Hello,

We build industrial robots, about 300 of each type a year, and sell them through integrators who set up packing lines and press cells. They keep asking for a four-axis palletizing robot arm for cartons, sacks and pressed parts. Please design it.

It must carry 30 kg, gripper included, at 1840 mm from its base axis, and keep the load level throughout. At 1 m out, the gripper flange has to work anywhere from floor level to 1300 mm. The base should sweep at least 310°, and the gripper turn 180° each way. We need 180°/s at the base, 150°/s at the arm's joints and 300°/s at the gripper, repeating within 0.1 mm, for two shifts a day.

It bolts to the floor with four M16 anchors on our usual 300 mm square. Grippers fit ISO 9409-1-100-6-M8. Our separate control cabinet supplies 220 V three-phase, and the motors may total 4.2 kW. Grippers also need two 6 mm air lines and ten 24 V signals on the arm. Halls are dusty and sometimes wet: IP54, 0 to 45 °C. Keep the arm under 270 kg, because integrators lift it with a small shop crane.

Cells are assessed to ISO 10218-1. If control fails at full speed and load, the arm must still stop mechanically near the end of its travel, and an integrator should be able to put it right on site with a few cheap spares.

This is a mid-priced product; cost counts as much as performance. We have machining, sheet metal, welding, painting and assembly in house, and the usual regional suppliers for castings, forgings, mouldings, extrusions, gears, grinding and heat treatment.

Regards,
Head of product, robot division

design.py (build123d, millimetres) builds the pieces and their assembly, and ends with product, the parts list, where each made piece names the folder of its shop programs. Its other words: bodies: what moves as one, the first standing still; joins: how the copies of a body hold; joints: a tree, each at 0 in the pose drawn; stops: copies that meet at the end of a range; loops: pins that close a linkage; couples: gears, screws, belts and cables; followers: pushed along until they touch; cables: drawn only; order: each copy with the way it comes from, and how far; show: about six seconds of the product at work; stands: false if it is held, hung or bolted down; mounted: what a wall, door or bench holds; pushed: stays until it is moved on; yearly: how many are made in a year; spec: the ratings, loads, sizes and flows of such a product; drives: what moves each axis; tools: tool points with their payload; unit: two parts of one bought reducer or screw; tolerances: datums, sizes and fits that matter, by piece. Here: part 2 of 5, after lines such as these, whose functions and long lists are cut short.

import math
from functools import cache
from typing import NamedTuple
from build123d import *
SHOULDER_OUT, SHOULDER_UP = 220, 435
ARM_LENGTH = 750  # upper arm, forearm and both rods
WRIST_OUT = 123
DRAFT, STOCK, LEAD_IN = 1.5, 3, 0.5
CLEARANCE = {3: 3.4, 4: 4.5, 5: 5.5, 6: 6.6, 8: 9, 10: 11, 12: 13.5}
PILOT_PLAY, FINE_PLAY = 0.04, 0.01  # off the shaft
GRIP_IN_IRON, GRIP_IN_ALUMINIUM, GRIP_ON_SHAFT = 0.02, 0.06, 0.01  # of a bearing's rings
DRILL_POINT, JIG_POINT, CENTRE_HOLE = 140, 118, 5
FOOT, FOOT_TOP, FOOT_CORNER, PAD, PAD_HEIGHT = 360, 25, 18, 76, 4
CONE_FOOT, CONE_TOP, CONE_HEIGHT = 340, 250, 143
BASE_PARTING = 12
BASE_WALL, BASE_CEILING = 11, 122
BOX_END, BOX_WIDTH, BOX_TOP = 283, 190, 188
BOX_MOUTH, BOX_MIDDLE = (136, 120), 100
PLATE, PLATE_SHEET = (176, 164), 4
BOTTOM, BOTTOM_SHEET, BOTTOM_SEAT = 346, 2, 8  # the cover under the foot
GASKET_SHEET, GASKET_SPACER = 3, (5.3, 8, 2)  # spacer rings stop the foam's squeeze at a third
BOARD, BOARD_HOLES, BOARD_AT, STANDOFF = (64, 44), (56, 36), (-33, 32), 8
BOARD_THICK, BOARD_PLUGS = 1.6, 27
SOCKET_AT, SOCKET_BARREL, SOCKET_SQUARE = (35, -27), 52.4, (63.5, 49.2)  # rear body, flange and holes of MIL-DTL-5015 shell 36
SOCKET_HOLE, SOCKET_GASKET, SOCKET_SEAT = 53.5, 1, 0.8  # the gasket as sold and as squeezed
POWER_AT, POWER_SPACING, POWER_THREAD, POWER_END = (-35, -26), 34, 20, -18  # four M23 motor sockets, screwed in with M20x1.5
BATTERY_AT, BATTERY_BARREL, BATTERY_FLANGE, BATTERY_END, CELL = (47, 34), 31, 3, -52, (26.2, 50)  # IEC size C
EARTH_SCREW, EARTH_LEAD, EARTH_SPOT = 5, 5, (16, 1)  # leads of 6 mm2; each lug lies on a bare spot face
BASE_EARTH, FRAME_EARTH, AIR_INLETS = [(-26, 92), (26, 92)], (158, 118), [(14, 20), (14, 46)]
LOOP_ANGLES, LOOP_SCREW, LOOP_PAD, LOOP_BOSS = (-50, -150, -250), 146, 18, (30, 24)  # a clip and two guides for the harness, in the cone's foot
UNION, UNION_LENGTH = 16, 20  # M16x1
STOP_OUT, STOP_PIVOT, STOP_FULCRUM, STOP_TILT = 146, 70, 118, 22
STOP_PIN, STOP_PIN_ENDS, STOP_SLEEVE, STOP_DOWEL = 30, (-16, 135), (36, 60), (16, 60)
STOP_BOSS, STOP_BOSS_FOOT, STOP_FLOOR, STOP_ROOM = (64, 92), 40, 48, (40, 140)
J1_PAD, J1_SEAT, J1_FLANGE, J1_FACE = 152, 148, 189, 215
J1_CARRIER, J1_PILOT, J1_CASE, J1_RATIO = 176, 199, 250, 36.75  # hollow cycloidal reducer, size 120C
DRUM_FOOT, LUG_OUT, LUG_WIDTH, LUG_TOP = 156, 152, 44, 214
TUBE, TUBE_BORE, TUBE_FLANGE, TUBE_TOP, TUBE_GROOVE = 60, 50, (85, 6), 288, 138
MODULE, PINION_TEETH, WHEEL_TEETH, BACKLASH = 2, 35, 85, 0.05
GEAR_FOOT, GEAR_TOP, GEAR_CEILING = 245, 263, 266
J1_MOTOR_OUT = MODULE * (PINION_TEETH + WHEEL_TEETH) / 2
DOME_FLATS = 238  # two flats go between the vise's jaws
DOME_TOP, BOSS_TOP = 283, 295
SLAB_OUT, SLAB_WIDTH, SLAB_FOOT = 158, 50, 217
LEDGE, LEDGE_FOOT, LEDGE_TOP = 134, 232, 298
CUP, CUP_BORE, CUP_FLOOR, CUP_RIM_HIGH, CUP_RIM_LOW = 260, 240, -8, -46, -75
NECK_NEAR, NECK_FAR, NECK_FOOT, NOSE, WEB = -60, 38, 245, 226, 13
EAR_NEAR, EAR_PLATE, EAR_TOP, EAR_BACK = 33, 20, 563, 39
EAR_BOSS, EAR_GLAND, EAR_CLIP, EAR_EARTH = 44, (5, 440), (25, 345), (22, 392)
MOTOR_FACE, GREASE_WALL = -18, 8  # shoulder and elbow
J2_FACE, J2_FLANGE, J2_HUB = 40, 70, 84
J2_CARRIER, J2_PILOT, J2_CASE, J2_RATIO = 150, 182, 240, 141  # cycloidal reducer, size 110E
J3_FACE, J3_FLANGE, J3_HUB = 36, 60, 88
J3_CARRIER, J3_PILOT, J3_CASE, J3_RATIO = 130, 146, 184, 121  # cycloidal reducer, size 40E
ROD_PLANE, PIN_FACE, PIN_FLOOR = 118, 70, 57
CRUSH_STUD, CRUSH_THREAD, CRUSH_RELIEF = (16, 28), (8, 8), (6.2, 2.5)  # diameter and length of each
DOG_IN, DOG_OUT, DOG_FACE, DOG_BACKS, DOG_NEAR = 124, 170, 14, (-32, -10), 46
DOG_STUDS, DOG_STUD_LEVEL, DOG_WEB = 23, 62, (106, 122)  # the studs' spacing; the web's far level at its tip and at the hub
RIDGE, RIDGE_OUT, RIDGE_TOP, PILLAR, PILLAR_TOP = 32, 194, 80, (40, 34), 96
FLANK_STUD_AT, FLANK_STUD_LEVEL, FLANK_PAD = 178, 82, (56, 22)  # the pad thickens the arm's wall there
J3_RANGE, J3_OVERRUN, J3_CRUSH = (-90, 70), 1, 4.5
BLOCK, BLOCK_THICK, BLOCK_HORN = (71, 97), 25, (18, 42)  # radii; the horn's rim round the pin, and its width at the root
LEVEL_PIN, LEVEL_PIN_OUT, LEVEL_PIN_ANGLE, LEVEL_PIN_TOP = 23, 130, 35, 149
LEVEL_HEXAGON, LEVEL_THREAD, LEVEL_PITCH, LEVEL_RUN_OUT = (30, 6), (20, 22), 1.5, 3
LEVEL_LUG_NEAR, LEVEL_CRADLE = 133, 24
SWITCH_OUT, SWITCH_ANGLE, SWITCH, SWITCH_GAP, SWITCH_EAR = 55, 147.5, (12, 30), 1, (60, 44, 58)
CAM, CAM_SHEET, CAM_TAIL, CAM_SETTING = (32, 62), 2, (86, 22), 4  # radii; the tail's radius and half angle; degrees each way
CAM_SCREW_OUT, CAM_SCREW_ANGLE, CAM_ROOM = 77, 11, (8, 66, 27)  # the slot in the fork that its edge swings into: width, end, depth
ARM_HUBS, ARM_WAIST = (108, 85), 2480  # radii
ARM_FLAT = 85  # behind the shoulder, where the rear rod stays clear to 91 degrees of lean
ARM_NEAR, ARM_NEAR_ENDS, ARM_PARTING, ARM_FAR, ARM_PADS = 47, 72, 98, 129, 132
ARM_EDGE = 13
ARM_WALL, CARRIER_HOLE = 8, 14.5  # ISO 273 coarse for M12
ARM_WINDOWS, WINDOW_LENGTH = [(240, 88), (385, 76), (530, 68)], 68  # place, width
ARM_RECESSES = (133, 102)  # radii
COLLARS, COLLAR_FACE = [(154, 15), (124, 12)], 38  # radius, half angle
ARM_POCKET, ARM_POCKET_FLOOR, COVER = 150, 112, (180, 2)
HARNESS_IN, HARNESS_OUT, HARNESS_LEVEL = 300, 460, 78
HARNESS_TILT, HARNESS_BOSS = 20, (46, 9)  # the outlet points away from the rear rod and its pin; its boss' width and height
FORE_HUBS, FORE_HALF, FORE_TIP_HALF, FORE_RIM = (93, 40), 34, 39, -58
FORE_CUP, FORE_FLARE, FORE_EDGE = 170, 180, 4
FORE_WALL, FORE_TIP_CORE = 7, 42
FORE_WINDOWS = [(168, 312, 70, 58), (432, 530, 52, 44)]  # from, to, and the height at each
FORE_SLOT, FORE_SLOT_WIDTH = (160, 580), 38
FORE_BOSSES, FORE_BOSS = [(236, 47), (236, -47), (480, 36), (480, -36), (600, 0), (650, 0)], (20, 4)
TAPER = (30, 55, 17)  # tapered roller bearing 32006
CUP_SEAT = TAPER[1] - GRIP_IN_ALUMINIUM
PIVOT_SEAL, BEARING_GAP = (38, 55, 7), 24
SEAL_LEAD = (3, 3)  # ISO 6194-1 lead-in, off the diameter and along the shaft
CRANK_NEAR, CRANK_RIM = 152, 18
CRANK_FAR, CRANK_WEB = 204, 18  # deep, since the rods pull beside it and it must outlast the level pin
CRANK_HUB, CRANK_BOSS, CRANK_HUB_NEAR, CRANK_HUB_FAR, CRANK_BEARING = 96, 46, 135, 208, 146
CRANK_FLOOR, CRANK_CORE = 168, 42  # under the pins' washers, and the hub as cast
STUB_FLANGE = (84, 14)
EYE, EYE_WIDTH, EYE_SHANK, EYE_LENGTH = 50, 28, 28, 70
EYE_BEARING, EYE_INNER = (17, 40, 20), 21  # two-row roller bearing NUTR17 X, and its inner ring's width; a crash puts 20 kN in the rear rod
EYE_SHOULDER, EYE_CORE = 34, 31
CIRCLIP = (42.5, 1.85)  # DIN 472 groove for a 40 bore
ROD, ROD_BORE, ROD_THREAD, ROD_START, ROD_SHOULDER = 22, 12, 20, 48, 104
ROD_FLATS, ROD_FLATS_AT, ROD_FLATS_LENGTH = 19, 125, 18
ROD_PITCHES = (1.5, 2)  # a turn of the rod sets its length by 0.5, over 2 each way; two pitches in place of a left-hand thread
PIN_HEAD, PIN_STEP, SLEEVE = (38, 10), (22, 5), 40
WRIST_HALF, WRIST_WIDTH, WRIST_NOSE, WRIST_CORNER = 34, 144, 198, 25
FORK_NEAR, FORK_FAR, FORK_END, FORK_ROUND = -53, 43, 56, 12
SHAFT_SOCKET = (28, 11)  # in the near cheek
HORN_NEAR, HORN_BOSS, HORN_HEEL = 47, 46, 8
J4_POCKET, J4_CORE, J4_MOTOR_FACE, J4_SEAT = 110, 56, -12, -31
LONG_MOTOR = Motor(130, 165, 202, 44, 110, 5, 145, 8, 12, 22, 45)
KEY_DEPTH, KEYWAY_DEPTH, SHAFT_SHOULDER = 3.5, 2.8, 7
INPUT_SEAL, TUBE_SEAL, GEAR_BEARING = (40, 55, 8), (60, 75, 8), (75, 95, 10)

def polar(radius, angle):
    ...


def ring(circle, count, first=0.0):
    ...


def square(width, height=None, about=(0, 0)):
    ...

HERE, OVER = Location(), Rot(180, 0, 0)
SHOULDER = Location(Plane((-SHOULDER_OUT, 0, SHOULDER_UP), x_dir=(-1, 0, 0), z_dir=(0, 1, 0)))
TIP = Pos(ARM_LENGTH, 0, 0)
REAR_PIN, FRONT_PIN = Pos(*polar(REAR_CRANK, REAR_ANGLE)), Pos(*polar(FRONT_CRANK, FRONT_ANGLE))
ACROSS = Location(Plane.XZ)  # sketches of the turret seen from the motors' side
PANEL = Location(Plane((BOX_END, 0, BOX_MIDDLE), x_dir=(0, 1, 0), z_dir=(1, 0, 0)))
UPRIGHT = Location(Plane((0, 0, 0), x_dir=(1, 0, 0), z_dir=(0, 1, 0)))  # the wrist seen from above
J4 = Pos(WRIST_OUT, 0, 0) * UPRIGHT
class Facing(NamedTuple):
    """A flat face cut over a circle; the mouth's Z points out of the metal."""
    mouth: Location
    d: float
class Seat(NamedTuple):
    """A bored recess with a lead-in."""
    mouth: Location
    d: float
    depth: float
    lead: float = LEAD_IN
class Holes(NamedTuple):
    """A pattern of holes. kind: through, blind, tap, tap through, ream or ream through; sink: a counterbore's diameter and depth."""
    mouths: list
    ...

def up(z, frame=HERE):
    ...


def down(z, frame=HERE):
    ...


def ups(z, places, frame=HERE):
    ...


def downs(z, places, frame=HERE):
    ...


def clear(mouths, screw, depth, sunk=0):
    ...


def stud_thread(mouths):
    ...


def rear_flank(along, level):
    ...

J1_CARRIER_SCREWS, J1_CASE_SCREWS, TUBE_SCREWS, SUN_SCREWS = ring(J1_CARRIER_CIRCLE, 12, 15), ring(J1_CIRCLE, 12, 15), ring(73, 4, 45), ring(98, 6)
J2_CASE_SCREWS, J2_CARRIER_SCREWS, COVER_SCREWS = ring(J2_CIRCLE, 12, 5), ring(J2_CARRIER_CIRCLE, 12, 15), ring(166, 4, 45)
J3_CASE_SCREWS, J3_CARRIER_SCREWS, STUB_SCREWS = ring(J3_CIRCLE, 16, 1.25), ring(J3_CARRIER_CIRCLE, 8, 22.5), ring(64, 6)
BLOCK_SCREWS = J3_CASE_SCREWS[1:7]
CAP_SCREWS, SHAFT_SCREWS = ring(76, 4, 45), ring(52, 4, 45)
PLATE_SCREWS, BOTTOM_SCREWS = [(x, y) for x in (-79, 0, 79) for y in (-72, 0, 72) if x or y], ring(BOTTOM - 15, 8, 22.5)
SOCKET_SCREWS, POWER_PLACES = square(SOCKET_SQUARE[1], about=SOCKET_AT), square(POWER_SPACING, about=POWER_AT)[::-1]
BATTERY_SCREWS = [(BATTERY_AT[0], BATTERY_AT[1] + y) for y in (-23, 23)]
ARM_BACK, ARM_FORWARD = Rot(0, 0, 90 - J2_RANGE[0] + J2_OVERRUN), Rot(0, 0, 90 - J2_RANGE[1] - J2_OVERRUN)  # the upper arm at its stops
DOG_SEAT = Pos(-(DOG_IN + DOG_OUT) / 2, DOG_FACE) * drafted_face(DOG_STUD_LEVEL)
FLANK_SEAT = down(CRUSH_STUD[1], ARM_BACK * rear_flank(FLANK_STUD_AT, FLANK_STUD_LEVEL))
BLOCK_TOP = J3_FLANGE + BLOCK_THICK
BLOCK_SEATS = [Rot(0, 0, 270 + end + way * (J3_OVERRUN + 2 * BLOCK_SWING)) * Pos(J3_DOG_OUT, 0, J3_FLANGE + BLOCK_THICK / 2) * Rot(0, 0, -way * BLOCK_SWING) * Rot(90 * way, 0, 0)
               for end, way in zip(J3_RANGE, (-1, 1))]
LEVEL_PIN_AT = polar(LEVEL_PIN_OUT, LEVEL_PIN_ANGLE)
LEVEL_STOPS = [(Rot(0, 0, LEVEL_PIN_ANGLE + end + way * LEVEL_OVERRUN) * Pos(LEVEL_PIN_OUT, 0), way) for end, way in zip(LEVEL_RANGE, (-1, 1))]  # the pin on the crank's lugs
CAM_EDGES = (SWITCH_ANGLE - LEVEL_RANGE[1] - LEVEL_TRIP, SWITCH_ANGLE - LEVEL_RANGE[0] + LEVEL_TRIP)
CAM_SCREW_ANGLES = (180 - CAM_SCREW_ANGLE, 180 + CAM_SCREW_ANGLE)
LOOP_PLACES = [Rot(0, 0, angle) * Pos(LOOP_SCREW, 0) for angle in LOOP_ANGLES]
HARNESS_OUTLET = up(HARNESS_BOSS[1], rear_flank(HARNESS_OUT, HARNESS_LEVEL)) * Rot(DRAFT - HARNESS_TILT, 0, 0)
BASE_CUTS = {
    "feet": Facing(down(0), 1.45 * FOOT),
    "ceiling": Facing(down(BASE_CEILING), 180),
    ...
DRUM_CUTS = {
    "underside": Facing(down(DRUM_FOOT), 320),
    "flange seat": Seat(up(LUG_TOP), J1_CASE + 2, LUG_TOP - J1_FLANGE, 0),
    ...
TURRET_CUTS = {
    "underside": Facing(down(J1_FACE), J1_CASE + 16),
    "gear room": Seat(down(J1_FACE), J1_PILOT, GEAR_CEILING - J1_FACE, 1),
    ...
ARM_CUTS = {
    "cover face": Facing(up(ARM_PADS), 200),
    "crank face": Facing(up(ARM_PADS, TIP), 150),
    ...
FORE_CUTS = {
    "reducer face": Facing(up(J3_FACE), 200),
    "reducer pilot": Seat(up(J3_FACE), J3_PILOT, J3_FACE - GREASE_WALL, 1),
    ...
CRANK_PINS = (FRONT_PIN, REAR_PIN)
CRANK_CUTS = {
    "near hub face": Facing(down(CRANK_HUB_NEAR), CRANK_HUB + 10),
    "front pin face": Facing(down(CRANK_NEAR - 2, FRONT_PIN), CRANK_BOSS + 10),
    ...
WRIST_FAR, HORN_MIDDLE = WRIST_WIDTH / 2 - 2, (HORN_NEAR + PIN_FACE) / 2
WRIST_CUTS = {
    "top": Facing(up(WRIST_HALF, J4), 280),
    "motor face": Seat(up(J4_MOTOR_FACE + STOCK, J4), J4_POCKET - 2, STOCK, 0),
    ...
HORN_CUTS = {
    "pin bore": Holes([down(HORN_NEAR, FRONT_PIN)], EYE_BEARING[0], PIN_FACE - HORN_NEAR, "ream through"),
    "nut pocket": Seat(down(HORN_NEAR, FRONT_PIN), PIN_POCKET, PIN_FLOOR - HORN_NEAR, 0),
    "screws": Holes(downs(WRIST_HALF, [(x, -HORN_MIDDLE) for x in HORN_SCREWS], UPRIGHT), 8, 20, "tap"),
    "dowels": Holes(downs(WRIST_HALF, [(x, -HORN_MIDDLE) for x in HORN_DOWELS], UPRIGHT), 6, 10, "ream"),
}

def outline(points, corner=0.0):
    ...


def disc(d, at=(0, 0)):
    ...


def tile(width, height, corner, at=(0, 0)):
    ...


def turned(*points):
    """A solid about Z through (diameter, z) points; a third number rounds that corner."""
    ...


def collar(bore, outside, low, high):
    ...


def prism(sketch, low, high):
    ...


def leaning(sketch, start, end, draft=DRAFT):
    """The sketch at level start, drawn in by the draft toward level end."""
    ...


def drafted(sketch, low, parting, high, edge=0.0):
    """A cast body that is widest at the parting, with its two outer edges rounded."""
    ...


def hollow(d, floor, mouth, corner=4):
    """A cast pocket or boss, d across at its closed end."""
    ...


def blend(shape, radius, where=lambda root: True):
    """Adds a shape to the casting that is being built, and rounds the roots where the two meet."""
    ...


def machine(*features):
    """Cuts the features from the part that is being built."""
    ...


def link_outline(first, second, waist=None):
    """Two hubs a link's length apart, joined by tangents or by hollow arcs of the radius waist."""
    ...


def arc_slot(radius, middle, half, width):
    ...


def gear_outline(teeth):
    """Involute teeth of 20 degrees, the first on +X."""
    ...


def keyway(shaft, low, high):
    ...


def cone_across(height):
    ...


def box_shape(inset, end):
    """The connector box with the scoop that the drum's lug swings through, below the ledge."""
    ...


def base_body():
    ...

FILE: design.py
@cache
def base_core():
    """The room in cone and box, with its prints under the foot and behind the box."""
    mouth = CONE_FOOT - 2.4 * BASE_WALL
    throat = mouth - CONE_FOOT + cone_across(BASE_CEILING)
    with BuildPart() as core:
        add(turned((0, -40), (mouth - 3, -40), (mouth, BASE_PARTING), (mouth - 1, FOOT_TOP), (throat, BASE_CEILING, 8), (176, BASE_CEILING), (168, BASE_CEILING - STOCK), (0, BASE_CEILING - STOCK)))
        with BuildPart(mode=Mode.PRIVATE) as room:
            add(box_shape(9, BOX_END - 14))
            add(collar(0, 234, BASE_CEILING - 8, BOX_TOP), mode=Mode.SUBTRACT)
            add(collar(0, 186, 0, BOX_TOP), mode=Mode.SUBTRACT)
        add(room.part)
        with BuildPart(mode=Mode.PRIVATE) as boss:
            add(prism(tile(*STOP_BOSS, 6, (STOP_OUT, 0)), STOP_BOSS_FOOT, CONE_HEIGHT))
            fillet(boss.edges().group_by(Axis.Z)[0], 4)
            add(prism(tile(STOP_BOSS[0], BOX_WIDTH, 1, (STOP_OUT, 0)), STOP_FULCRUM - 12, CONE_HEIGHT))
        add(boss.part, mode=Mode.SUBTRACT)
        add([place * prism(tile(*LOOP_BOSS, 5, (LOOP_BOSS[0] / 2 - 9, 0)), LOOP_PAD, BASE_CEILING - 30) for place in LOOP_PLACES], mode=Mode.SUBTRACT)
        add(PANEL * prism(tile(*BOX_MOUTH, 12), -30, 20))
        add(leaning(tile(50, BOX_MOUTH[0] + 30, 4, (BOX_END + STOCK + 25, 0)), BASE_PARTING, BOX_TOP - 14))
    return core.part


def make_base():
    with BuildPart() as base:
        add(base_body())
        add(base_core(), mode=Mode.SUBTRACT)
        machine(*BASE_CUTS.values())
    return base.part


STOP_PIN_HOLE = Holes([up(STOP_PIN / 2, Location(Plane.YZ))], STOP_DOWEL[0] + 0.5, STOP_PIN)


def make_stop_pin():
    low, high = STOP_PIN_ENDS
    with BuildPart() as part:
        add(turned((0, low), (STOP_PIN - 2, low), (STOP_PIN, low + 1), (STOP_PIN, high - 1), (STOP_PIN - 2, high), (0, high)))
        machine(STOP_PIN_HOLE)
    return part.part


# ---------------------------------------------------------------- drum under the first reducer's flange
@cache
def drum_body():
    low, high, bore = DRUM_FOOT - STOCK, J1_FLANGE + STOCK, J1_PILOT - 2 * STOCK
    with BuildPart() as drum:
        lug = tile(LUG_OUT - J1_CASE / 2 + 7, LUG_WIDTH + 2, 3, (2.5 - (LUG_OUT + J1_CASE / 2) / 2, 0))
        with BuildSketch(mode=Mode.PRIVATE) as plan:
            add([disc(J1_CASE + 1), lug])
            fillet(plan.vertices().filter_by_position(Axis.X, -J1_CASE / 2, 0), 4)
        add([leaning(plan.sketch, low, high, 1.1), leaning(lug, low, LUG_TOP, 1.1)])
        add(turned((0, low), (bore - 2, low), (bore, high), (0, high)), mode=Mode.SUBTRACT)
    return drum.part


def make_drum():
    with BuildPart() as drum:
        add(drum_body())
        machine(*DRUM_CUTS.values())
    return drum.part


# ---------------------------------------------------------------- turret
def across(sketch, near, far, edge=0.0):
    """A cast body of the turret from its outline in x and z, parted at y = 0."""
    return ACROSS * drafted(sketch, -far, 0, -near, edge)


def ear_slab(thick=EAR_PLATE):
    """The plate runs aslant from the cup's rim to the ear, clear of the upper arm as that leans back."""
    near = [(20 - SHOULDER_OUT, CUP_RIM_HIGH + 2), (-22, EAR_NEAR), (EAR_BACK + 10, EAR_NEAR)]
    return prism(outline(near + [(x, y + thick) for x, y in near[::-1]]), DOME_TOP - 20, EAR_TOP + 10)


def stop_ridge():
    """It runs from the cup along the ear plate, and ends in a pillar."""
    foot, slope = -10, math.tan(math.radians(DRAFT))
    face = up(CRUSH_STUD[1], DOG_SEAT).position
    edge = face.Y - (face.Z - foot) * slope
    with BuildSketch() as band:
        add(outline([(-RIDGE_OUT, edge), (-90, edge), (-90, edge + RIDGE + 2), (-RIDGE_OUT, edge + RIDGE + 2)]))
        Circle(J2_CASE / 2 + 1.5, mode=Mode.SUBTRACT)
        fillet(band.vertices(), 3)
    with BuildPart() as ridge:
        add(ARM_FORWARD * leaning(band.sketch, foot, RIDGE_TOP))
        seat, turn = FLANK_SEAT.position, math.degrees(math.atan2(Plane(FLANK_SEAT).z_dir.Y, Plane(FLANK_SEAT).z_dir.X))
        add(Pos(seat.X, seat.Y) * Rot(0, 0, turn + 90) * leaning(tile(*PILLAR, 5, (0, PILLAR[1] / 2 - (seat.Z - foot) * slope)), foot, PILLAR_TOP))
    return SHOULDER * ridge.part & ear_slab(2 * PILLAR_TOP)


@cache
def turret_body():
    with BuildPart() as turret:
        add(SHOULDER * drafted(disc(CUP), CUP_RIM_LOW, 0, J2_FACE + STOCK))
        rim = [(CUP_RIM_HIGH, CUP), (CUP_RIM_HIGH, 35), (CUP_RIM_LOW - 2, -55), (CUP_RIM_LOW - 2, CUP)]
        add(Pos(-SHOULDER_OUT, 0, SHOULDER_UP) * Location(Plane.YZ) * prism(outline(rim), -CUP, CUP), mode=Mode.SUBTRACT)
        blend(across(outline([(-NOSE, NECK_FOOT), (-66, NECK_FOOT), (-66, DOME_TOP + 10), (-104, SHOULDER_UP - 25), (-SHOULDER_OUT, SHOULDER_UP - 25), (-NOSE - 78, 352)], 6), NECK_NEAR, NECK_FAR, 3), 4)
        with BuildPart(mode=Mode.PRIVATE) as ear:
            add(across(outline([(-SHOULDER_OUT, 480), (-100, DOME_TOP - 40), (EAR_BACK, DOME_TOP - 40), (EAR_BACK, EAR_TOP), (-SHOULDER_OUT, EAR_TOP)], 22), -60, 60))
            add(ear_slab(), mode=Mode.INTERSECT)
        with BuildPart(mode=Mode.PRIVATE) as dome:
            add(turned((0, J1_FACE - 6), (J1_CASE, J1_FACE - 6), (J1_CASE, DOME_TOP - 2, 10), (100, DOME_TOP + 3), (82, BOSS_TOP), (0, BOSS_TOP + 2)))
            add(across(tile(2 * J1_CASE, 200, 1, (0, J1_FACE + 95)), -DOME_FLATS / 2, DOME_FLATS / 2), mode=Mode.INTERSECT)  # the underside's stock has draft
        blend(dome.part, 3)
        with BuildPart(mode=Mode.PRIVATE) as ledge:
            block = tile(LEDGE + 6, LEDGE_TOP - LEDGE_FOOT + STOCK + 6, 3, (0, (LEDGE_TOP + LEDGE_FOOT + STOCK) / 2))
            add(ACROSS * leaning(block, J1_MOTOR_OUT - LEDGE / 2, J1_MOTOR_OUT + LEDGE / 2))
            add(prism(tile(LEDGE + 8, 2 * LEDGE, 17, (0, LEDGE / 2 - J1_MOTOR_OUT)), LEDGE_FOOT - 10, LEDGE_TOP + 10), mode=Mode.INTERSECT)
        blend(ledge.part, 2.5)
        add(ear.part)
        add(SHOULDER * REAR_PIN * hollow(EAR_BOSS, PIN_FACE + STOCK, EAR_NEAR + 10, 2))
        add(across(outline([(-SLAB_OUT, NECK_FOOT + 4), (-SLAB_OUT, SLAB_FOOT), (-110, SLAB_FOOT), (-110, NECK_FOOT + 4)], 3), -SLAB_WIDTH / 2, SLAB_WIDTH / 2))
        add(stop_ridge())
        with BuildPart(mode=Mode.PRIVATE) as cup:
            add(hollow(CUP_BORE, CUP_FLOOR, CUP_RIM_LOW - 5, 5))
            add(hollow(170, MOTOR_FACE - STOCK, CUP_FLOOR + 1, 1), mode=Mode.SUBTRACT)
            rib = outline([(84, CUP_FLOOR + 1), (CUP_BORE / 2 + 4, CUP_FLOOR + 1), (CUP_BORE / 2 + 4, CUP_RIM_HIGH + 1), (84, MOTOR_FACE + 3)])
            for turn in range(0, 360, 90):
                add(Rot(0, 0, turn) * (ACROSS * prism(rib, -6, 6) & leaning(tile(CUP + 20, 8, 1), CUP_FLOOR + 1, CUP_RIM_LOW)), mode=Mode.SUBTRACT)
        add(SHOULDER * cup.part, mode=Mode.SUBTRACT)
        add(SHOULDER * hollow(J2_PILOT - 2 * STOCK - 2, GREASE_WALL + STOCK, J2_FACE + STOCK + 1), mode=Mode.SUBTRACT)
    return turret.part


@cache
def turret_cores():
    """The pocket between the webs, and the gear room, each with its print."""
    with BuildPart() as pocket:
        shape = outline([(-NOSE - 40, NECK_FOOT + WEB), (-138, NECK_FOOT + WEB), (-133, 292), (-88, 298), (-104, 375), (-160, 345), (-NOSE - 105, 345)], 6)
        add(across(shape, NECK_NEAR + WEB, NECK_FAR - WEB, 4))
        add(SHOULDER * collar(0, CUP + 1, -100, 100), mode=Mode.SUBTRACT)
    room = J1_PILOT - 2 * STOCK
    with BuildPart() as gears:
        add(turned((0, J1_FACE - 50), (room, J1_FACE - 45), (room, GEAR_CEILING - STOCK, 4), (0, GEAR_CEILING - STOCK)))
    return pocket.part, gears.part


def make_turret():
    with BuildPart() as turret:
        add(turret_body())
        add(turret_cores(), mode=Mode.SUBTRACT)
        machine(*TURRET_CUTS.values())
    return turret.part


# ---------------------------------------------------------------- upper arm
def arm_outline(inset):
    flat = ARM_FLAT - inset
    with BuildSketch() as shape:
        add(link_outline(ARM_HUBS[0] - inset, ARM_HUBS[1] - inset, ARM_WAIST + inset))
        add(outline(square(ARM_LENGTH, 100, (0, flat + 50))), mode=Mode.SUBTRACT)
        fillet([v for v in shape.vertices() if abs(v.Y - flat) < 0.001 and v.X < ARM_LENGTH / 2], 40 - inset)
    return shape.sketch


def ridge_relief(wall):
    """Where the turret's ridge passes under the arm as that leans back."""
    with BuildSketch() as shape:
        add(outline([(102, 4), (180, 112), (60, 112), (60, 4)], 4))
        if wall:
            offset(amount=wall)
    return leaning(shape.sketch, COLLAR_FACE - 2, J2_HUB + wall)


def stop_dog():
    """It hangs from a web behind the hub."""
    tip = [(-DOG_OUT, DOG_FACE), (-DOG_OUT, DOG_BACKS[1])]
    with BuildPart() as dog:
        add(drafted(outline([*tip, (-DOG_IN, DOG_BACKS[0]), (-DOG_IN, DOG_FACE)], 3), DOG_NEAR, ARM_PARTING, ARM_PARTING + 1))
        web = outline([*tip, (-DOG_IN, DOG_BACKS[0]), (-90, DOG_BACKS[0] - 12), (-60, 74), (-DOG_OUT + 24, DOG_FACE + 28)], 3)
        add(drafted(web, J2_HUB + 2, ARM_PARTING, DOG_WEB[1]))
        add(turned((0, 0), (2 * DOG_OUT + 8, 0), (2 * DOG_OUT + 8, DOG_WEB[0]), (2 * ARM_HUBS[0], DOG_WEB[1] + 2), (0, ARM_FAR)), mode=Mode.INTERSECT)
    return dog.part


def outlet_boss():
    """A wedge on the rear flank, whose face is square to the harness' outlet."""
    flank, slope = rear_flank(HARNESS_OUT, HARNESS_LEVEL).position, math.tan(math.radians(HARNESS_TILT))
    low, crest, root = HARNESS_LEVEL - HARNESS_BOSS[0] / 2, HARNESS_OUTLET.position, flank.Y - 6
    face = [(crest.Y + (level - crest.Z) * slope, level) for level in (low, ARM_PARTING)]
    with BuildPart() as boss:
        add(Location(Plane.YZ) * prism(outline([(root, low), *face, (root, ARM_FAR - ARM_EDGE)]), 0, ARM_LENGTH))
        add(drafted(tile(HARNESS_BOSS[0] + 4, 60, 1, (HARNESS_OUT, flank.Y)), low - 1, ARM_PARTING, ARM_FAR), mode=Mode.INTERSECT)
    return boss.part


def arm_shape(inset):
    """The waisted beam, bowed toward the forearm's side."""
    near, ends = ARM_NEAR + inset, ARM_NEAR_ENDS + inset
    with BuildPart() as beam:
        add(drafted(arm_outline(inset), near - 5, ARM_PARTING, ARM_FAR - inset))
        with BuildSketch(Plane.XZ.offset(-150)):
            with BuildLine():
                Spline((-130, ends), (40, ends - 3), (235, near + 4), (375, near), (520, near + 4), (720, ends - 3), (860, ends))
                Polyline((860, ends), (860, 0), (-130, 0), (-130, ends))
            make_face()
        extrude(amount=300, dir=(0, -1, 0), mode=Mode.SUBTRACT)
        rims = beam.faces().sort_by(Axis.Z)
        fillet(rims[0].edges() + rims[-1].edges(), ARM_EDGE - inset)
    return beam.part


def cover_disc(rim):
    with BuildSketch() as shape:
        Circle(COVER[0] / 2 + rim)
        add(outline(square(COVER[0], 20, (0, ARM_FLAT + rim + 8))), mode=Mode.SUBTRACT)
        fillet(shape.vertices().group_by(Axis.Y)[-1], 20)
    return shape.sketch


def collar_outlines(wall):
    return [place * arc_slot(radius, middle, half, 28 + 2 * wall) for place, middle, (radius, half) in zip((HERE, TIP), (0, 180), COLLARS)]


@cache
def upper_arm_body():
    with BuildPart() as arm:
        add(arm_shape(0))
        for shape in collar_outlines(10):
            blend(leaning(shape, ARM_NEAR_ENDS + 4, COLLAR_FACE), 4)
        fillet(arm.edges().group_by(Axis.Z)[0], 2)
        for place, radius, face in zip((HERE, TIP), ARM_RECESSES, (J2_HUB, J3_HUB)):
            add(place * hollow(2 * radius - 2, face - STOCK, COLLAR_FACE - 2, 2), mode=Mode.SUBTRACT)
        add(ridge_relief(0), mode=Mode.SUBTRACT)
        blend(TIP * hollow(134, ARM_PADS + STOCK, ARM_FAR - 1, 1), 2.5)
        add([leaning(cover_disc(1), ARM_FAR - ARM_EDGE, ARM_PADS + STOCK), stop_dog(), outlet_boss()])
        add(hollow(ARM_POCKET - 2 * STOCK - 2, ARM_POCKET_FLOOR + STOCK, ARM_PADS + STOCK + 1), mode=Mode.SUBTRACT)
    return arm.part


@cache
def upper_arm_core():
    """The hollow, whose prints stand in the three windows and the two collars."""
    with BuildPart() as core:
        add(arm_shape(ARM_WALL))
        for place, radius in zip((HERE, TIP), ARM_RECESSES):
            add(place * collar(0, 2 * radius + 12, 0, ARM_FAR), mode=Mode.SUBTRACT)
        add(ridge_relief(ARM_WALL), mode=Mode.SUBTRACT)
        pad = rear_flank(FLANK_STUD_AT, FLANK_STUD_LEVEL).position
        add(prism(tile(2 * FLANK_PAD[0], 2 * FLANK_PAD[1], 16, (pad.X - FLANK_PAD[0] / 2, pad.Y)), 0, ARM_FAR), mode=Mode.SUBTRACT)
        for at, width in ARM_WINDOWS:
            add(leaning(tile(WINDOW_LENGTH + 1, width + 1, 16, (at, 0)), ARM_NEAR_ENDS, 10))
        for shape in collar_outlines(0):
            add(leaning(shape, ARM_NEAR_ENDS + 12, 10))
    return core.part


def make_upper_arm():
    with BuildPart() as arm:
        add(upper_arm_body())
        add(upper_arm_core(), mode=Mode.SUBTRACT)
        machine(*ARM_CUTS.values())
    return arm.part


# ---------------------------------------------------------------- forearm
def flare(start, end, flat, rise):
    """A blend that rises from the level flat at the radius end, by rise at the radius start, and on inward."""
    radius = ((end - start) ** 2 + rise**2) / (2 * abs(rise))
    inner = start - 14
    top = flat + math.copysign(radius - math.sqrt(radius**2 - (end - inner) ** 2), rise)
    with BuildPart() as blend:
        with BuildSketch(Plane.XZ):
            with BuildLine():
                ThreePointArc((end, flat), (start, flat + rise), (inner, top))
                Polyline((inner, top), (0, top), (0, 0), (end, 0), (end, flat))
            make_face()
        revolve(axis=Axis.Z)
    return blend.part


def forearm_shape(inset):
    """The tapered beam, which flares into the cup and swells at the tip."""
    half, swell = FORE_HALF - inset, FORE_TIP_HALF - FORE_HALF
    with BuildPart() as beam:
        add(prism(tile(2 * ARM_LENGTH, 500, 1, (ARM_LENGTH / 2, 0)), -half, half))
        add(flare(FORE_HUBS[0], FORE_FLARE, -half, FORE_RIM + FORE_HALF - 2))
        if not inset:
            add([TIP * flare(FORE_HUBS[1], 105, side * half, side * (swell + 1.6)) for side in (1, -1)])
        add(drafted(link_outline(FORE_HUBS[0] - inset, FORE_HUBS[1] - inset), -80, 0, 60), mode=Mode.INTERSECT)
        flanks = [f for f in beam.faces() if abs(f.normal_at().Z) < 0.1]
        rims = [e for f in flanks for e in f.edges() if min(abs(v.Z) for v in e.vertices()) > 1]
        fillet(rims, FORE_EDGE)
    return beam.part


@cache
def forearm_body():
    with BuildPart() as arm:
        add(forearm_shape(0))
        add(collar(0, 300, -100, FORE_RIM), mode=Mode.SUBTRACT)
        add(hollow(FORE_CUP, MOTOR_FACE - STOCK, FORE_RIM - 1, 2), mode=Mode.SUBTRACT)
        add(leaning(disc(2 * FORE_HUBS[0] - 2.5), 20, J3_FACE + STOCK))
        add(hollow(J3_PILOT - 2 * STOCK - 2, GREASE_WALL + STOCK, J3_FACE + STOCK + 1), mode=Mode.SUBTRACT)
        add([Pos(*at) * hollow(FORE_BOSS[0] - 2, side * (FORE_HALF + FORE_BOSS[1]), side * (FORE_HALF - 1), 2.5) for at in FORE_BOSSES for side in (1, -1)])
        add(TIP * leaning(tile(CAM_TAIL[0] - FORE_HUBS[1], 50, 8, (-(CAM_TAIL[0] + FORE_HUBS[1]) / 2, 0)), FORE_HALF - 1, FORE_TIP_HALF + 2))  # under the cam
    return arm.part


@cache
def forearm_core():
    """The hollow, with prints through the windows and the slot in the top."""
    with BuildPart() as core:
        add(forearm_shape(FORE_WALL))
        add(collar(0, 2 * FORE_HUBS[0] + 14, -80, 80), mode=Mode.SUBTRACT)
        add(TIP * collar(0, 2 * FORE_HUBS[1] + 6, -80, 80), mode=Mode.SUBTRACT)
        for start, end, first, second in FORE_WINDOWS:
            add(drafted(outline([(start - 1, -first / 2 - 1), (end + 1, -second / 2 - 1), (end + 1, second / 2 + 1), (start - 1, first / 2 + 1)], 15), -65, 0, 65))
        with BuildPart(mode=Mode.PRIVATE) as slots:
            add(ACROSS * prism(tile(FORE_SLOT[1] - FORE_SLOT[0], FORE_SLOT_WIDTH, 18, (sum(FORE_SLOT) / 2, 0)), -150, -20))
            add(drafted(link_outline(FORE_HUBS[0] + 30, FORE_HUBS[1] + 30), -30, 0, 30), mode=Mode.INTERSECT)
        add(slots.part)
    return core.part


def forearm_tip_core():
    return TIP * drafted(disc(FORE_TIP_CORE), -FORE_TIP_HALF - 25, 0, FORE_TIP_HALF + 25)


def make_forearm():
    with BuildPart() as arm:
        add(forearm_body())
        add([forearm_core(), forearm_tip_core()], mode=Mode.SUBTRACT)
        machine(*FORE_CUTS.values())
    return arm.part


BLOCK_CUTS = {
    "screws": clear(ups(BLOCK_TOP, BLOCK_SCREWS), 8, BLOCK_THICK, 9),
    "studs": stud_thread(BLOCK_SEATS),
    "level pin": Holes(ups(BLOCK_TOP, [LEVEL_PIN_AT]), LEVEL_THREAD[0], BLOCK_THICK, "tap through", (LEVEL_THREAD[0] + 1, LEVEL_RUN_OUT + 1), LEVEL_PITCH),
}


def block_outline():
    """An arc, with a horn that lies along the upper arm's flank when the elbow is folded as far as it can go."""
    ends = [[tuple((seat * Pos(x, 0, 0)).position)[:2] for x in (-25, 30)] for seat in BLOCK_SEATS]
    fold, (rim, root) = J3_RANGE[1] + J3_OVERRUN + J3_CRUSH - 90, BLOCK_HORN
    x, y = polar(LEVEL_PIN_OUT, LEVEL_PIN_ANGLE - fold)
    with BuildSketch() as shape:
        Circle(BLOCK[1])
        Circle(BLOCK[0], mode=Mode.SUBTRACT)
        add(outline([*ends[1], (150, 150), (-150, 150), *ends[0][::-1]]), mode=Mode.INTERSECT)
        add(Rot(0, 0, fold) * outline([(x + rim, y - rim), (x + rim, y + rim), (x / 2, y - rim + root), (-x / 4, y - rim)], rim - 2))
    return shape.sketch


def make_stop_block():
    with BuildPart() as block:
        extrude(Pos(0, 0, J3_FLANGE) * block_outline(), BLOCK_THICK, dir=(0, 0, 1))
        machine(*BLOCK_CUTS.values())
    return block.part


CRUSH_OUTSIDE = [(CRUSH_THREAD[0] - 1.6, -CRUSH_THREAD[1]), (CRUSH_THREAD[0], 0.8 - CRUSH_THREAD[1]), (CRUSH_THREAD[0], 0), (CRUSH_STUD[0], 0)]


def make_crush_stud():
    with BuildPart() as stud:
        add(turned((0, -CRUSH_THREAD[1]), *CRUSH_OUTSIDE, CRUSH_STUD, (0, CRUSH_STUD[1])))
        add(collar(CRUSH_RELIEF[0], CRUSH_STUD[0], -CRUSH_RELIEF[1], 0), mode=Mode.SUBTRACT)
    return stud.part


LEVEL_PIN_LENGTH, LEVEL_PIN_ROOT, LEVEL_CORNERS = LEVEL_PIN_TOP - BLOCK_TOP, 2, LEVEL_HEXAGON[0] / math.cos(math.radians(30))
LEVEL_PIN_SHANK = [(LEVEL_PIN - 2, LEVEL_PIN_LENGTH), (LEVEL_PIN, LEVEL_PIN_LENGTH - 1), (LEVEL_PIN, LEVEL_HEXAGON[1], LEVEL_PIN_ROOT)]

LEVEL_PIN_STUD = [(LEVEL_THREAD[0] - 2.4, -LEVEL_THREAD[1]), (LEVEL_THREAD[0], 1.2 - LEVEL_THREAD[1]), (LEVEL_THREAD[0], 0)]


def make_level_pin():
    with BuildPart() as pin:
        add(turned((0, LEVEL_PIN_LENGTH), *LEVEL_PIN_SHANK, (LEVEL_HEXAGON[0] - 1, LEVEL_HEXAGON[1]), (LEVEL_HEXAGON[0] - 1, 0), *LEVEL_PIN_STUD[::-1], (0, -LEVEL_THREAD[1])))
        extrude(outline(ring(LEVEL_CORNERS, 6)), LEVEL_HEXAGON[1], dir=(0, 0, 1))
    return pin.part


def sector(radius, start, end):
    with BuildSketch() as shape:
        with BuildLine():
            CenterArc((0, 0), radius, start, end - start)
            Polyline(polar(radius, end), (0, 0), polar(radius, start))
        make_face()
    return shape.sketch


def cam_outline():
    with BuildSketch() as shape:
        add([sector(CAM[1], *CAM_EDGES), sector(CAM_TAIL[0], 180 - CAM_TAIL[1], 180 + CAM_TAIL[1])])
        Circle(CAM[0], mode=Mode.SUBTRACT)
        fillet(shape.vertices().filter_by_position(Axis.X, -CAM_TAIL[0], -CAM[1] * 0.8), 4)
        add([arc_slot(CAM_SCREW_OUT, angle, CAM_SETTING, CLEARANCE[5]) for angle in CAM_SCREW_ANGLES], mode=Mode.SUBTRACT)
    return shape.sketch


def make_switch_cam():
    with BuildPart() as cam:
        extrude(cam_outline(), CAM_SHEET, dir=(0, 0, 1))
    return cam.part


# ---------------------------------------------------------------- bell crank
CRANK_PARTING = (CRANK_NEAR + CRANK_FAR) / 2


def crank_outline(inset):
    front, rear = FRONT_PIN.position, REAR_PIN.position
    corners = [(front.X + 36, front.Y + 8), (rear.X - 60, rear.Y + 2), (-12, -72)]
    with BuildSketch() as shape:
        add(outline(corners))
        if inset:
            offset(amount=-inset, kind=Kind.INTERSECTION)
        fillet(shape.vertices().sort_by(Axis.Y)[0], 56 - inset)
        fillet(shape.vertices().sort_by(Axis.X)[0], 16 - inset / 2)
        fillet(shape.vertices().sort_by(Axis.X)[-1], 18 - inset / 2)
    return shape.sketch


@cache
def crank_field():
    """The web between the rim, the hub and the two bosses."""
    with BuildSketch() as shape:
        add(crank_outline(CRANK_RIM))
        add([disc(CRANK_HUB + 2), *[pin * disc(CRANK_BOSS + 16) for pin in CRANK_PINS]], mode=Mode.SUBTRACT)
    rim = shape.faces().sort_by(SortBy.AREA)[-1].outer_wire()
    return Face(rim.offset_2d(-6).offset_2d(6))


def crank_core():
    return drafted(disc(CRANK_CORE), CRANK_HUB_NEAR - 25, CRANK_PARTING, CRANK_HUB_FAR + 25)


def lug_outline(place, way, *root):
    """About the level pin where that meets the lug, which lies to the side way of it."""
    corners = [*(root or [(-22, 44), (-18, 6)]), (15, 6), (10, 24)]
    return place * outline([(x, way * y) for x, y in corners[::way]], 3)


@cache
def crank_body():
    with BuildPart() as crank:
        add(drafted(crank_outline(0), CRANK_NEAR, CRANK_PARTING, CRANK_FAR, 3))
        for side, rim in ((-1, CRANK_NEAR), (1, CRANK_FAR)):
            with BuildPart(mode=Mode.PRIVATE) as field:
                add(leaning(crank_field(), rim + side, CRANK_PARTING + side * CRANK_WEB / 2, 5))
                fillet(field.edges().group_by(Axis.Z)[0 if side > 0 else -1], 3)
            add(field.part, mode=Mode.SUBTRACT)
        blend(drafted(disc(CRANK_HUB), CRANK_HUB_NEAR - STOCK, CRANK_PARTING, CRANK_HUB_FAR + STOCK, 2), 3)
        add([pin * drafted(disc(CRANK_BOSS), CRANK_NEAR - 2 - STOCK, CRANK_PARTING, CRANK_FAR + 2, 2) for pin in CRANK_PINS])
        add(drafted(lug_outline(*LEVEL_STOPS[0], (-22, 44), (-100, 44), (-100, -22), (-18, -4)), CRANK_NEAR, CRANK_PARTING, CRANK_FAR))  # the lower lug's arm
        add([drafted(lug_outline(*stop), LEVEL_LUG_NEAR, CRANK_PARTING, CRANK_FAR) for stop in LEVEL_STOPS])
    return crank.part


def make_bell_crank():
    with BuildPart() as crank:
        add(crank_body())
        add(crank_core(), mode=Mode.SUBTRACT)
        machine(*CRANK_CUTS.values())
    return crank.part


# ---------------------------------------------------------------- wrist
def fork_gap(inset):
    return tile(200, FORK_FAR - FORK_NEAR - 2 * inset, FORK_ROUND, (FORK_END - inset - 100, -(FORK_FAR + FORK_NEAR) / 2))


@cache
def wrist_body():
    with BuildPart() as wrist:
        add(UPRIGHT * drafted(tile(WRIST_NOSE + 100, WRIST_WIDTH, WRIST_CORNER, (WRIST_NOSE / 2 - 50, 0)), -40, 0, 40))
        add(prism(tile(WRIST_NOSE + 100, 2 * WRIST_HALF, WRIST_HALF - 0.5, (WRIST_NOSE / 2 + 50 - WRIST_HALF, 0)), -100, 100), mode=Mode.INTERSECT)
        rounds = [f for f in wrist.faces() if f.center().X < 0 and abs(f.center().Z) < 1 or abs(f.normal_at().Y) > 0.99]
        fillet([e for f in rounds for e in f.edges() if abs(e.center().Z) > 1 or e.center().X > WRIST_OUT], 3)
        add(UPRIGHT * leaning(tile(WRIST_NOSE - 36, 22, 3, (WRIST_NOSE / 2 - 8, -HORN_MIDDLE + 1)), WRIST_HALF - 2, WRIST_HALF + 2))  # stock under the horn
        out, top, far = SWITCH_EAR
        with BuildPart(mode=Mode.PRIVATE) as ear:  # for the switch
            with BuildSketch(mode=Mode.PRIVATE) as side:
                Polygon((-18, top), (-out + 2, top), (-out, 0), (-20, -24), (-10, 0), align=None)
                fillet(side.vertices().sort_by_distance((-out, top))[0], 13)
            add(prism(side.sketch, 0, far + 4))
            add(UPRIGHT * drafted(tile(2 * out + 20, far + STOCK - FORK_FAR + 6, 1, (0, -(far + STOCK + FORK_FAR - 6) / 2)), -top - 3, 0, top + 3), mode=Mode.INTERSECT)
        add(ear.part)
        add([UPRIGHT * leaning(fork_gap(2), side * (SWITCH_EAR[1] + 1), 0) for side in (1, -1)], mode=Mode.SUBTRACT)
    return wrist.part


def wrist_core():
    """The motor's pocket and the hole in its floor, with a print at each end."""
    floor, mouth = J4_MOTOR_FACE + STOCK, WRIST_HALF + STOCK
    return J4 * turned((0, -mouth - 20), (J4_CORE - 2, -mouth - 20), (J4_CORE, floor, 3), (J4_POCKET, floor, 2), (J4_POCKET + 2, 0), (J4_POCKET, mouth), (J4_POCKET - 2, mouth + 20), (0, mouth + 20))


def make_wrist():
    with BuildPart() as wrist:
        add(wrist_body())
        add(wrist_core(), mode=Mode.SUBTRACT)
        add(UPRIGHT * prism(fork_gap(0), -SWITCH_EAR[1], SWITCH_EAR[1] + 1), mode=Mode.SUBTRACT)
        machine(*WRIST_CUTS.values())
    return wrist.part


def horn_outline():
    pin, radius = FRONT_PIN.position, HORN_BOSS / 2
    heel = Vector(HORN_HEEL, WRIST_HALF + 4)
    slant = math.degrees(math.atan2(pin.Y - heel.Y, pin.X - heel.X) + math.asin(radius / (pin - heel).length)) + 90
    back, top, front = (pin + Vector(*polar(radius, angle)) for angle in (slant, 70, 0))
    with BuildSketch() as shape:
        with BuildLine():
            ThreePointArc(back, top, front)
            Polyline(front, (front.X + 4, WRIST_HALF), (heel.X, WRIST_HALF), heel, back)
        make_face()
    return shape.sketch


def make_horn():
    with BuildPart() as horn:
        add(prism(horn_outline(), HORN_NEAR, PIN_FACE))
        machine(*HORN_CUTS.values())
    return horn.part


# ---------------------------------------------------------------- pieces of the base and the first axis
PLATE_HOLES = {
    "socket screws": Holes(ups(PLATE_SHEET, SOCKET_SCREWS), 4, PLATE_SHEET, "tap through"),
    "battery screws": Holes(ups(PLATE_SHEET, BATTERY_SCREWS), 4, PLATE_SHEET, "tap through"),
    "standoffs": Holes(ups(PLATE_SHEET, square(*BOARD_HOLES, BOARD_AT)), 3, PLATE_SHEET, "tap through"),
    "earth": Holes(ups(PLATE_SHEET, [POWER_AT]), EARTH_SCREW, PLATE_SHEET, "tap through"),
    "power sockets": Holes(ups(PLATE_SHEET, POWER_PLACES), POWER_THREAD, PLATE_SHEET, "tap through", fine=1.5),
    "air inlets": Holes(ups(PLATE_SHEET, AIR_INLETS), UNION, PLATE_SHEET, "tap through", fine=1),
}
GASKET_HOLE, BOTTOM_MOUTH = GASKET_SPACER[1] + 1, BOTTOM - 30


def plate_outline():
    with BuildSketch() as shape:
        RectangleRounded(*PLATE, 8)
        with Locations(*PLATE_SCREWS):
            Circle(CLEARANCE[5] / 2, mode=Mode.SUBTRACT)
        with Locations(SOCKET_AT):
            Circle(SOCKET_HOLE / 2, mode=Mode.SUBTRACT)
        with Locations(BATTERY_AT):
            Circle(BATTERY_BARREL / 2 + 0.5, mode=Mode.SUBTRACT)
    return shape.sketch


def make_socket_plate():
    with BuildPart() as plate:
        extrude(plate_outline(), PLATE_SHEET)
        machine(*PLATE_HOLES.values())
    return plate.part


def gasket_outline():
    with BuildSketch() as shape:
        RectangleRounded(*PLATE, 8)
        RectangleRounded(BOX_MOUTH[0] + 2, BOX_MOUTH[1] + 2, 13, mode=Mode.SUBTRACT)
        with Locations(*PLATE_SCREWS):
            Circle(GASKET_HOLE / 2, mode=Mode.SUBTRACT)
    return shape.sketch


def make_gasket():
    with BuildPart() as gasket:
        extrude(gasket_outline(), GASKET_SHEET)
    return gasket.part


def bottom_outline(hole, bore=0):
    with BuildSketch() as shape:
        Circle(BOTTOM / 2)
        if bore:
            Circle(bore / 2, mode=Mode.SUBTRACT)
        with Locations(*BOTTOM_SCREWS):
            Circle(hole / 2, mode=Mode.SUBTRACT)
    return shape.sketch


def make_bottom_cover():
    with BuildPart() as cover:
        extrude(bottom_outline(CLEARANCE[5]), BOTTOM_SHEET)
    return cover.part


def make_bottom_gasket():
    with BuildPart() as gasket:
        extrude(bottom_outline(GASKET_HOLE, BOTTOM_MOUTH), GASKET_SHEET)
    return gasket.part


def make_battery_board():
    with BuildPart() as board:
        with BuildSketch():
            Rectangle(*BOARD)
            with GridLocations(*BOARD_HOLES, 2, 2):
                Circle(1.6, mode=Mode.SUBTRACT)
        extrude(amount=BOARD_THICK)
    return board.part


TUBE_FOOT, TUBE_SHANK = BASE_CEILING - TUBE_FLANGE[1], TUBE - PILOT_PLAY
TUBE_RING_GROOVE = (TUBE - 3.1, 2.7)  # for a cord of 2
TUBE_LEAD = (4, 6)  # ISO 6194-1 lead-in for the seal
TUBE_OUTSIDE = [(TUBE_SHANK - TUBE_LEAD[0], TUBE_TOP), (TUBE_SHANK, TUBE_TOP - TUBE_LEAD[1]), (TUBE_SHANK, BASE_CEILING), (TUBE_FLANGE[0], BASE_CEILING), (TUBE_FLANGE[0], TUBE_FOOT)]
TUBE_HOLES = clear(downs(TUBE_FOOT, TUBE_SCREWS), 4, TUBE_FLANGE[1])


def make_cable_tube():
    with BuildPart() as tube:
        add(turned(*TUBE_OUTSIDE, (TUBE_BORE + 2, TUBE_FOOT), (TUBE_BORE, TUBE_FOOT + 1), (TUBE_BORE, TUBE_TOP - 1), (TUBE_BORE + 2, TUBE_TOP)))
        add(collar(TUBE_RING_GROOVE[0], TUBE + 1, TUBE_GROOVE - TUBE_RING_GROOVE[1] / 2, TUBE_GROOVE + TUBE_RING_GROOVE[1] / 2), mode=Mode.SUBTRACT)
        machine(TUBE_HOLES)
    return tube.part


GEAR_BORE, GEAR_JOURNAL, GEAR_END, SUN_PILOT = TUBE + 4, GEAR_BEARING[0] + GRIP_ON_SHAFT, GEAR_CEILING + GEAR_BEARING[2], (78, 4)
GEAR_HUB, HUB_ROOT = GEAR_BEARING[0] + 5, 1.5
WHEEL_TIP, PINION_TIP = MODULE * (WHEEL_TEETH + 2), MODULE * (PINION_TEETH + 2)
WHEEL_HOLES = clear(ups(GEAR_TOP, SUN_SCREWS), 6, GEAR_TOP - GEAR_FOOT, 7)


def make_centre_gear():
    with BuildPart() as gear:
        extrude(Pos(0, 0, GEAR_FOOT) * gear_outline(WHEEL_TEETH), GEAR_TOP - GEAR_FOOT, dir=(0, 0, 1))
        add(turned((0, GEAR_TOP - 1), (GEAR_HUB + 4, GEAR_TOP - 1), (GEAR_HUB + 4, GEAR_TOP), (GEAR_HUB, GEAR_TOP, HUB_ROOT), (GEAR_HUB, GEAR_CEILING), (GEAR_JOURNAL, GEAR_CEILING),
                   (GEAR_JOURNAL, GEAR_END - LEAD_IN), (GEAR_JOURNAL - 2 * LEAD_IN, GEAR_END), (0, GEAR_END)))
        machine(Seat(down(GEAR_FOOT), *SUN_PILOT), Seat(down(GEAR_FOOT), GEAR_BORE, GEAR_END - GEAR_FOOT + 1, 0), WHEEL_HOLES)
    return gear.part


PINION_TOP, PINION_FOOT, PINION_HUB = LEDGE_TOP - SHAFT_SHOULDER, GEAR_FOOT - 1, 42
PINION_POCKET = (30, LEDGE_TOP - LONG_MOTOR.reach - 0.5 - PINION_FOOT)


def make_j1_pinion():
    with BuildPart() as pinion:
        extrude(Pos(0, 0, PINION_FOOT) * gear_outline(PINION_TEETH), GEAR_TOP + 1 - PINION_FOOT, dir=(0, 0, 1))
        add(turned((0, GEAR_TOP), (PINION_HUB + 4, GEAR_TOP), (PINION_HUB + 4, GEAR_TOP + 1), (PINION_HUB, GEAR_TOP + 1, HUB_ROOT), (PINION_HUB, PINION_TOP), (0, PINION_TOP)))
        machine(Seat(up(PINION_TOP), LONG_MOTOR.shaft, PINION_TOP - PINION_FOOT), Seat(down(PINION_FOOT), *PINION_POCKET, 0))
        add(keyway(LONG_MOTOR.shaft, PINION_FOOT + PINION_POCKET[1], PINION_TOP), mode=Mode.SUBTRACT)
    return pinion.part


def cover_outline():
    with BuildSketch() as shape:
        add(cover_disc(0))
        with Locations(*COVER_SCREWS):
            Circle(CLEARANCE[5] / 2, mode=Mode.SUBTRACT)
    return shape.sketch


def make_shoulder_cover():
    with BuildPart() as cover:
        extrude(cover_outline(), COVER[1])
    return cover.part


# ---------------------------------------------------------------- pivots of crank and wrist
JOURNAL, SEAL_TRACK = TAPER[0] - 0.01, PIVOT_SEAL[0] - 0.02
STACK_END = CRANK_BEARING + 2 * TAPER[2] + BEARING_GAP
SHAFT_NUT = (44, 10, 1.5)  # outside, height, pitch; it sets the preload of a pivot's bearings
STUB_FOOT, STUB_END = ARM_PADS - STUB_FLANGE[1], STACK_END + SHAFT_NUT[1] + 2
STUB_D, STUB_THREAD_END = STUB_FLANGE[0] - 2 * PILOT_PLAY, STACK_END - 3
STUB_OUTSIDE = [(JOURNAL - 2.4, STUB_END), (JOURNAL, STUB_END - 1.2), (JOURNAL, CRANK_BEARING), (SEAL_TRACK - SEAL_LEAD[0], CRANK_BEARING), (SEAL_TRACK, CRANK_BEARING - SEAL_LEAD[1]),
                (SEAL_TRACK, ARM_PADS), (STUB_D, ARM_PADS), (STUB_D, STUB_FOOT + 1), (STUB_D - 2, STUB_FOOT)]
STUB_HOLES = clear(ups(ARM_PADS, STUB_SCREWS), 8, STUB_FLANGE[1], 8)


def make_crank_shaft():
    with BuildPart() as shaft:
        add(turned((0, STUB_END), *STUB_OUTSIDE, (0, STUB_FOOT)))
        machine(STUB_HOLES)
    return shaft.part


COLLAR_BORE, COLLAR_LENGTH = TAPER[0] + 0.1, 12
COLLAR_OUTSIDE = [(SEAL_TRACK - SEAL_LEAD[0], 0), (SEAL_TRACK, SEAL_LEAD[1]), (SEAL_TRACK, COLLAR_LENGTH - LEAD_IN), (SEAL_TRACK - 2 * LEAD_IN, COLLAR_LENGTH)]


def make_wrist_collar():
    with BuildPart() as part:
        add(turned((0, 0), *COLLAR_OUTSIDE, (0, COLLAR_LENGTH)))
        machine(Seat(down(0), COLLAR_BORE, COLLAR_LENGTH + 1), Seat(up(COLLAR_LENGTH), COLLAR_BORE, 1))
    return part.part


CAP_SPIGOT, CAP_ROOM, CAP_RIM = CUP_SEAT - 0.1, (48, 19), (CRANK_HUB - 8, 5)
CAP_SPIGOT_PROFILE = [(CAP_SPIGOT - 1, -1.5), (CAP_SPIGOT, -1), (CAP_SPIGOT, 0)]
CAP_OUTSIDE = [(CAP_RIM[0] - 2 * LEAD_IN, 0), (CAP_RIM[0], LEAD_IN), (CAP_RIM[0], CAP_RIM[1] - LEAD_IN), (CAP_RIM[0] - 2 * LEAD_IN, CAP_RIM[1]), (54, CAP_RIM[1]), (54, 20), (50, 22)]
CAP_HOLES = clear(ups(CAP_RIM[1], CAP_SCREWS), 5, CAP_RIM[1])


def make_crank_cap():
    with BuildPart() as cap:
        add(turned((CAP_ROOM[0], -1.5), *CAP_SPIGOT_PROFILE, *CAP_OUTSIDE, (0, 22), (0, CAP_ROOM[1]), (CAP_ROOM[0], CAP_ROOM[1])))
        machine(CAP_HOLES)
    return cap.part


# The cones are set on the steel shaft alone, between its shoulder and a nut that a hook spanner reaches inside the fork.
# The flange locates the shaft in the far cheek; its tip slides in the near one, so that the fork's growth with heat sets nothing.
SHAFT_END, SHAFT_STEP, SHAFT_FLANGE = FORK_NEAR - SHAFT_SOCKET[1] + 1, BEARING_GAP / 2 + TAPER[2], (63, 6)
SHAFT_TOP, SHAFT_TIP, WRIST_NUT = WRIST_FAR + SHAFT_FLANGE[1], SHAFT_SOCKET[0] - 2 * FINE_PLAY, -SHAFT_STEP - COLLAR_LENGTH
SHAFT_THREAD = (FORK_NEAR + 1, WRIST_NUT + 3)
SHAFT_OUTSIDE = [(SHAFT_TIP - 2, SHAFT_END), (SHAFT_TIP, SHAFT_END + 1.5), (SHAFT_TIP, SHAFT_THREAD[0]), (JOURNAL, SHAFT_THREAD[0] + 1), (JOURNAL, SHAFT_STEP),
                 (SEAL_TRACK - SEAL_LEAD[0], SHAFT_STEP), (SEAL_TRACK, SHAFT_STEP + SEAL_LEAD[1]), (SEAL_TRACK, WRIST_FAR), (SHAFT_FLANGE[0], WRIST_FAR), (SHAFT_FLANGE[0], SHAFT_TOP - 1),
                 (SHAFT_FLANGE[0] - 2, SHAFT_TOP)]
SHAFT_HOLES = clear(ups(SHAFT_TOP, SHAFT_SCREWS), 5, SHAFT_FLANGE[1])


def make_wrist_shaft():
    with BuildPart() as shaft:
        add(turned((0, SHAFT_END + CENTRE_HOLE * math.cos(math.radians(30))), (CENTRE_HOLE, SHAFT_END), *SHAFT_OUTSIDE, (0, SHAFT_TOP)))
        machine(SHAFT_HOLES)
    return shaft.part


# ---------------------------------------------------------------- levelling rods
ROD_LENGTH, ROD_END = ARM_LENGTH - 2 * ROD_START, ROD_SHOULDER - ROD_START
ROD_OUTSIDE = [(ROD_THREAD - 2.4, 0), (ROD_THREAD, 1.2), (ROD_THREAD, ROD_END), (ROD - 2, ROD_END), (ROD, ROD_END + 1)]
ROD_THREAD_LENGTH, FLATS_MIDDLE = ROD_END - 5, ROD_LENGTH + ROD_START - ROD_FLATS_AT


def make_levelling_rod():
    with BuildPart() as rod:
        add(turned((ROD_BORE, 0), *ROD_OUTSIDE, *[(d, ROD_LENGTH - z) for d, z in ROD_OUTSIDE[::-1]], (ROD_BORE, ROD_LENGTH)))
        with Locations(*[(side * (ROD_FLATS + ROD) / 2, 0, FLATS_MIDDLE) for side in (1, -1)]):
            Box(ROD, ROD, ROD_FLATS_LENGTH, mode=Mode.SUBTRACT)
    return rod.part


EYE_NECK, EYE_SEAT, EYE_CLAMP = 36, EYE_BEARING[2] / 2, EYE_INNER / 2
EYE_CUTS = {
    "bearing": Seat(up(EYE_WIDTH / 2), EYE_BEARING[1] - GRIP_IN_IRON, EYE_WIDTH / 2 + EYE_SEAT),
    "shoulder": Seat(up(-EYE_SEAT), EYE_SHOULDER, EYE_WIDTH / 2 - EYE_SEAT + 1, 0),
}
EYE_END = Pos(EYE_LENGTH, 0, 0) * Rot(0, 90, 0)
FINE_THREAD, COARSE_THREAD = [Holes([EYE_END], ROD_THREAD, 30, "tap", fine=pitch) for pitch in ROD_PITCHES]


@cache
def eye_body():
    with BuildPart() as eye:
        add(turned((0, -EYE_WIDTH / 2 - 1), (EYE, -EYE_WIDTH / 2 - 1, 3), (EYE, EYE_WIDTH / 2 + 1, 3), (0, EYE_WIDTH / 2 + 1)))
        neck = [(0, 10), (EYE_SHANK - 4, 10), (EYE_SHANK - 4, EYE_NECK - 8, 4)]
        add(Rot(0, 90, 0) * turned(*neck, (EYE_SHANK + 2, EYE_NECK, 6), (EYE_SHANK + 2, EYE_LENGTH + 1, 2), (0, EYE_LENGTH + 1)))
        add(collar(0, EYE_CORE, -EYE_WIDTH, EYE_WIDTH), mode=Mode.SUBTRACT)
    return eye.part


EYE_FACES = [Facing(up(EYE_WIDTH / 2), EYE + 1), Facing(down(-EYE_WIDTH / 2), EYE + 1), Facing(EYE_END, EYE_SHANK + 6)]


def rod_eye(thread):
    with BuildPart() as eye:
        add(eye_body())
        machine(*EYE_FACES, *EYE_CUTS.values(), thread)
        add(collar(0, CIRCLIP[0], EYE_SEAT, EYE_SEAT + CIRCLIP[1]), mode=Mode.SUBTRACT)
    return eye.part


def make_fine_rod_eye():
    return rod_eye(FINE_THREAD)


def make_coarse_rod_eye():
    return rod_eye(COARSE_THREAD)


# A pin's z = 0 bears on the eye's bearing; its sleeve stands between that and the lug, and a through screw draws all up.
PIN_D, PIN_TOP, PIN_SCREW_FLOOR = EYE_BEARING[0] - 0.01, PIN_STEP[1] + PIN_HEAD[1], 5
LONG_GRIP, SHORT_GRIP = ROD_PLANE + EYE_CLAMP - PIN_FLOOR, CRANK_FLOOR - ROD_PLANE + EYE_CLAMP
LONG_SLEEVE, SHORT_SLEEVE = ROD_PLANE - EYE_CLAMP - PIN_FACE, CRANK_NEAR - 2 - ROD_PLANE - EYE_CLAMP
SLEEVE_BORE = EYE_BEARING[0] + 0.1
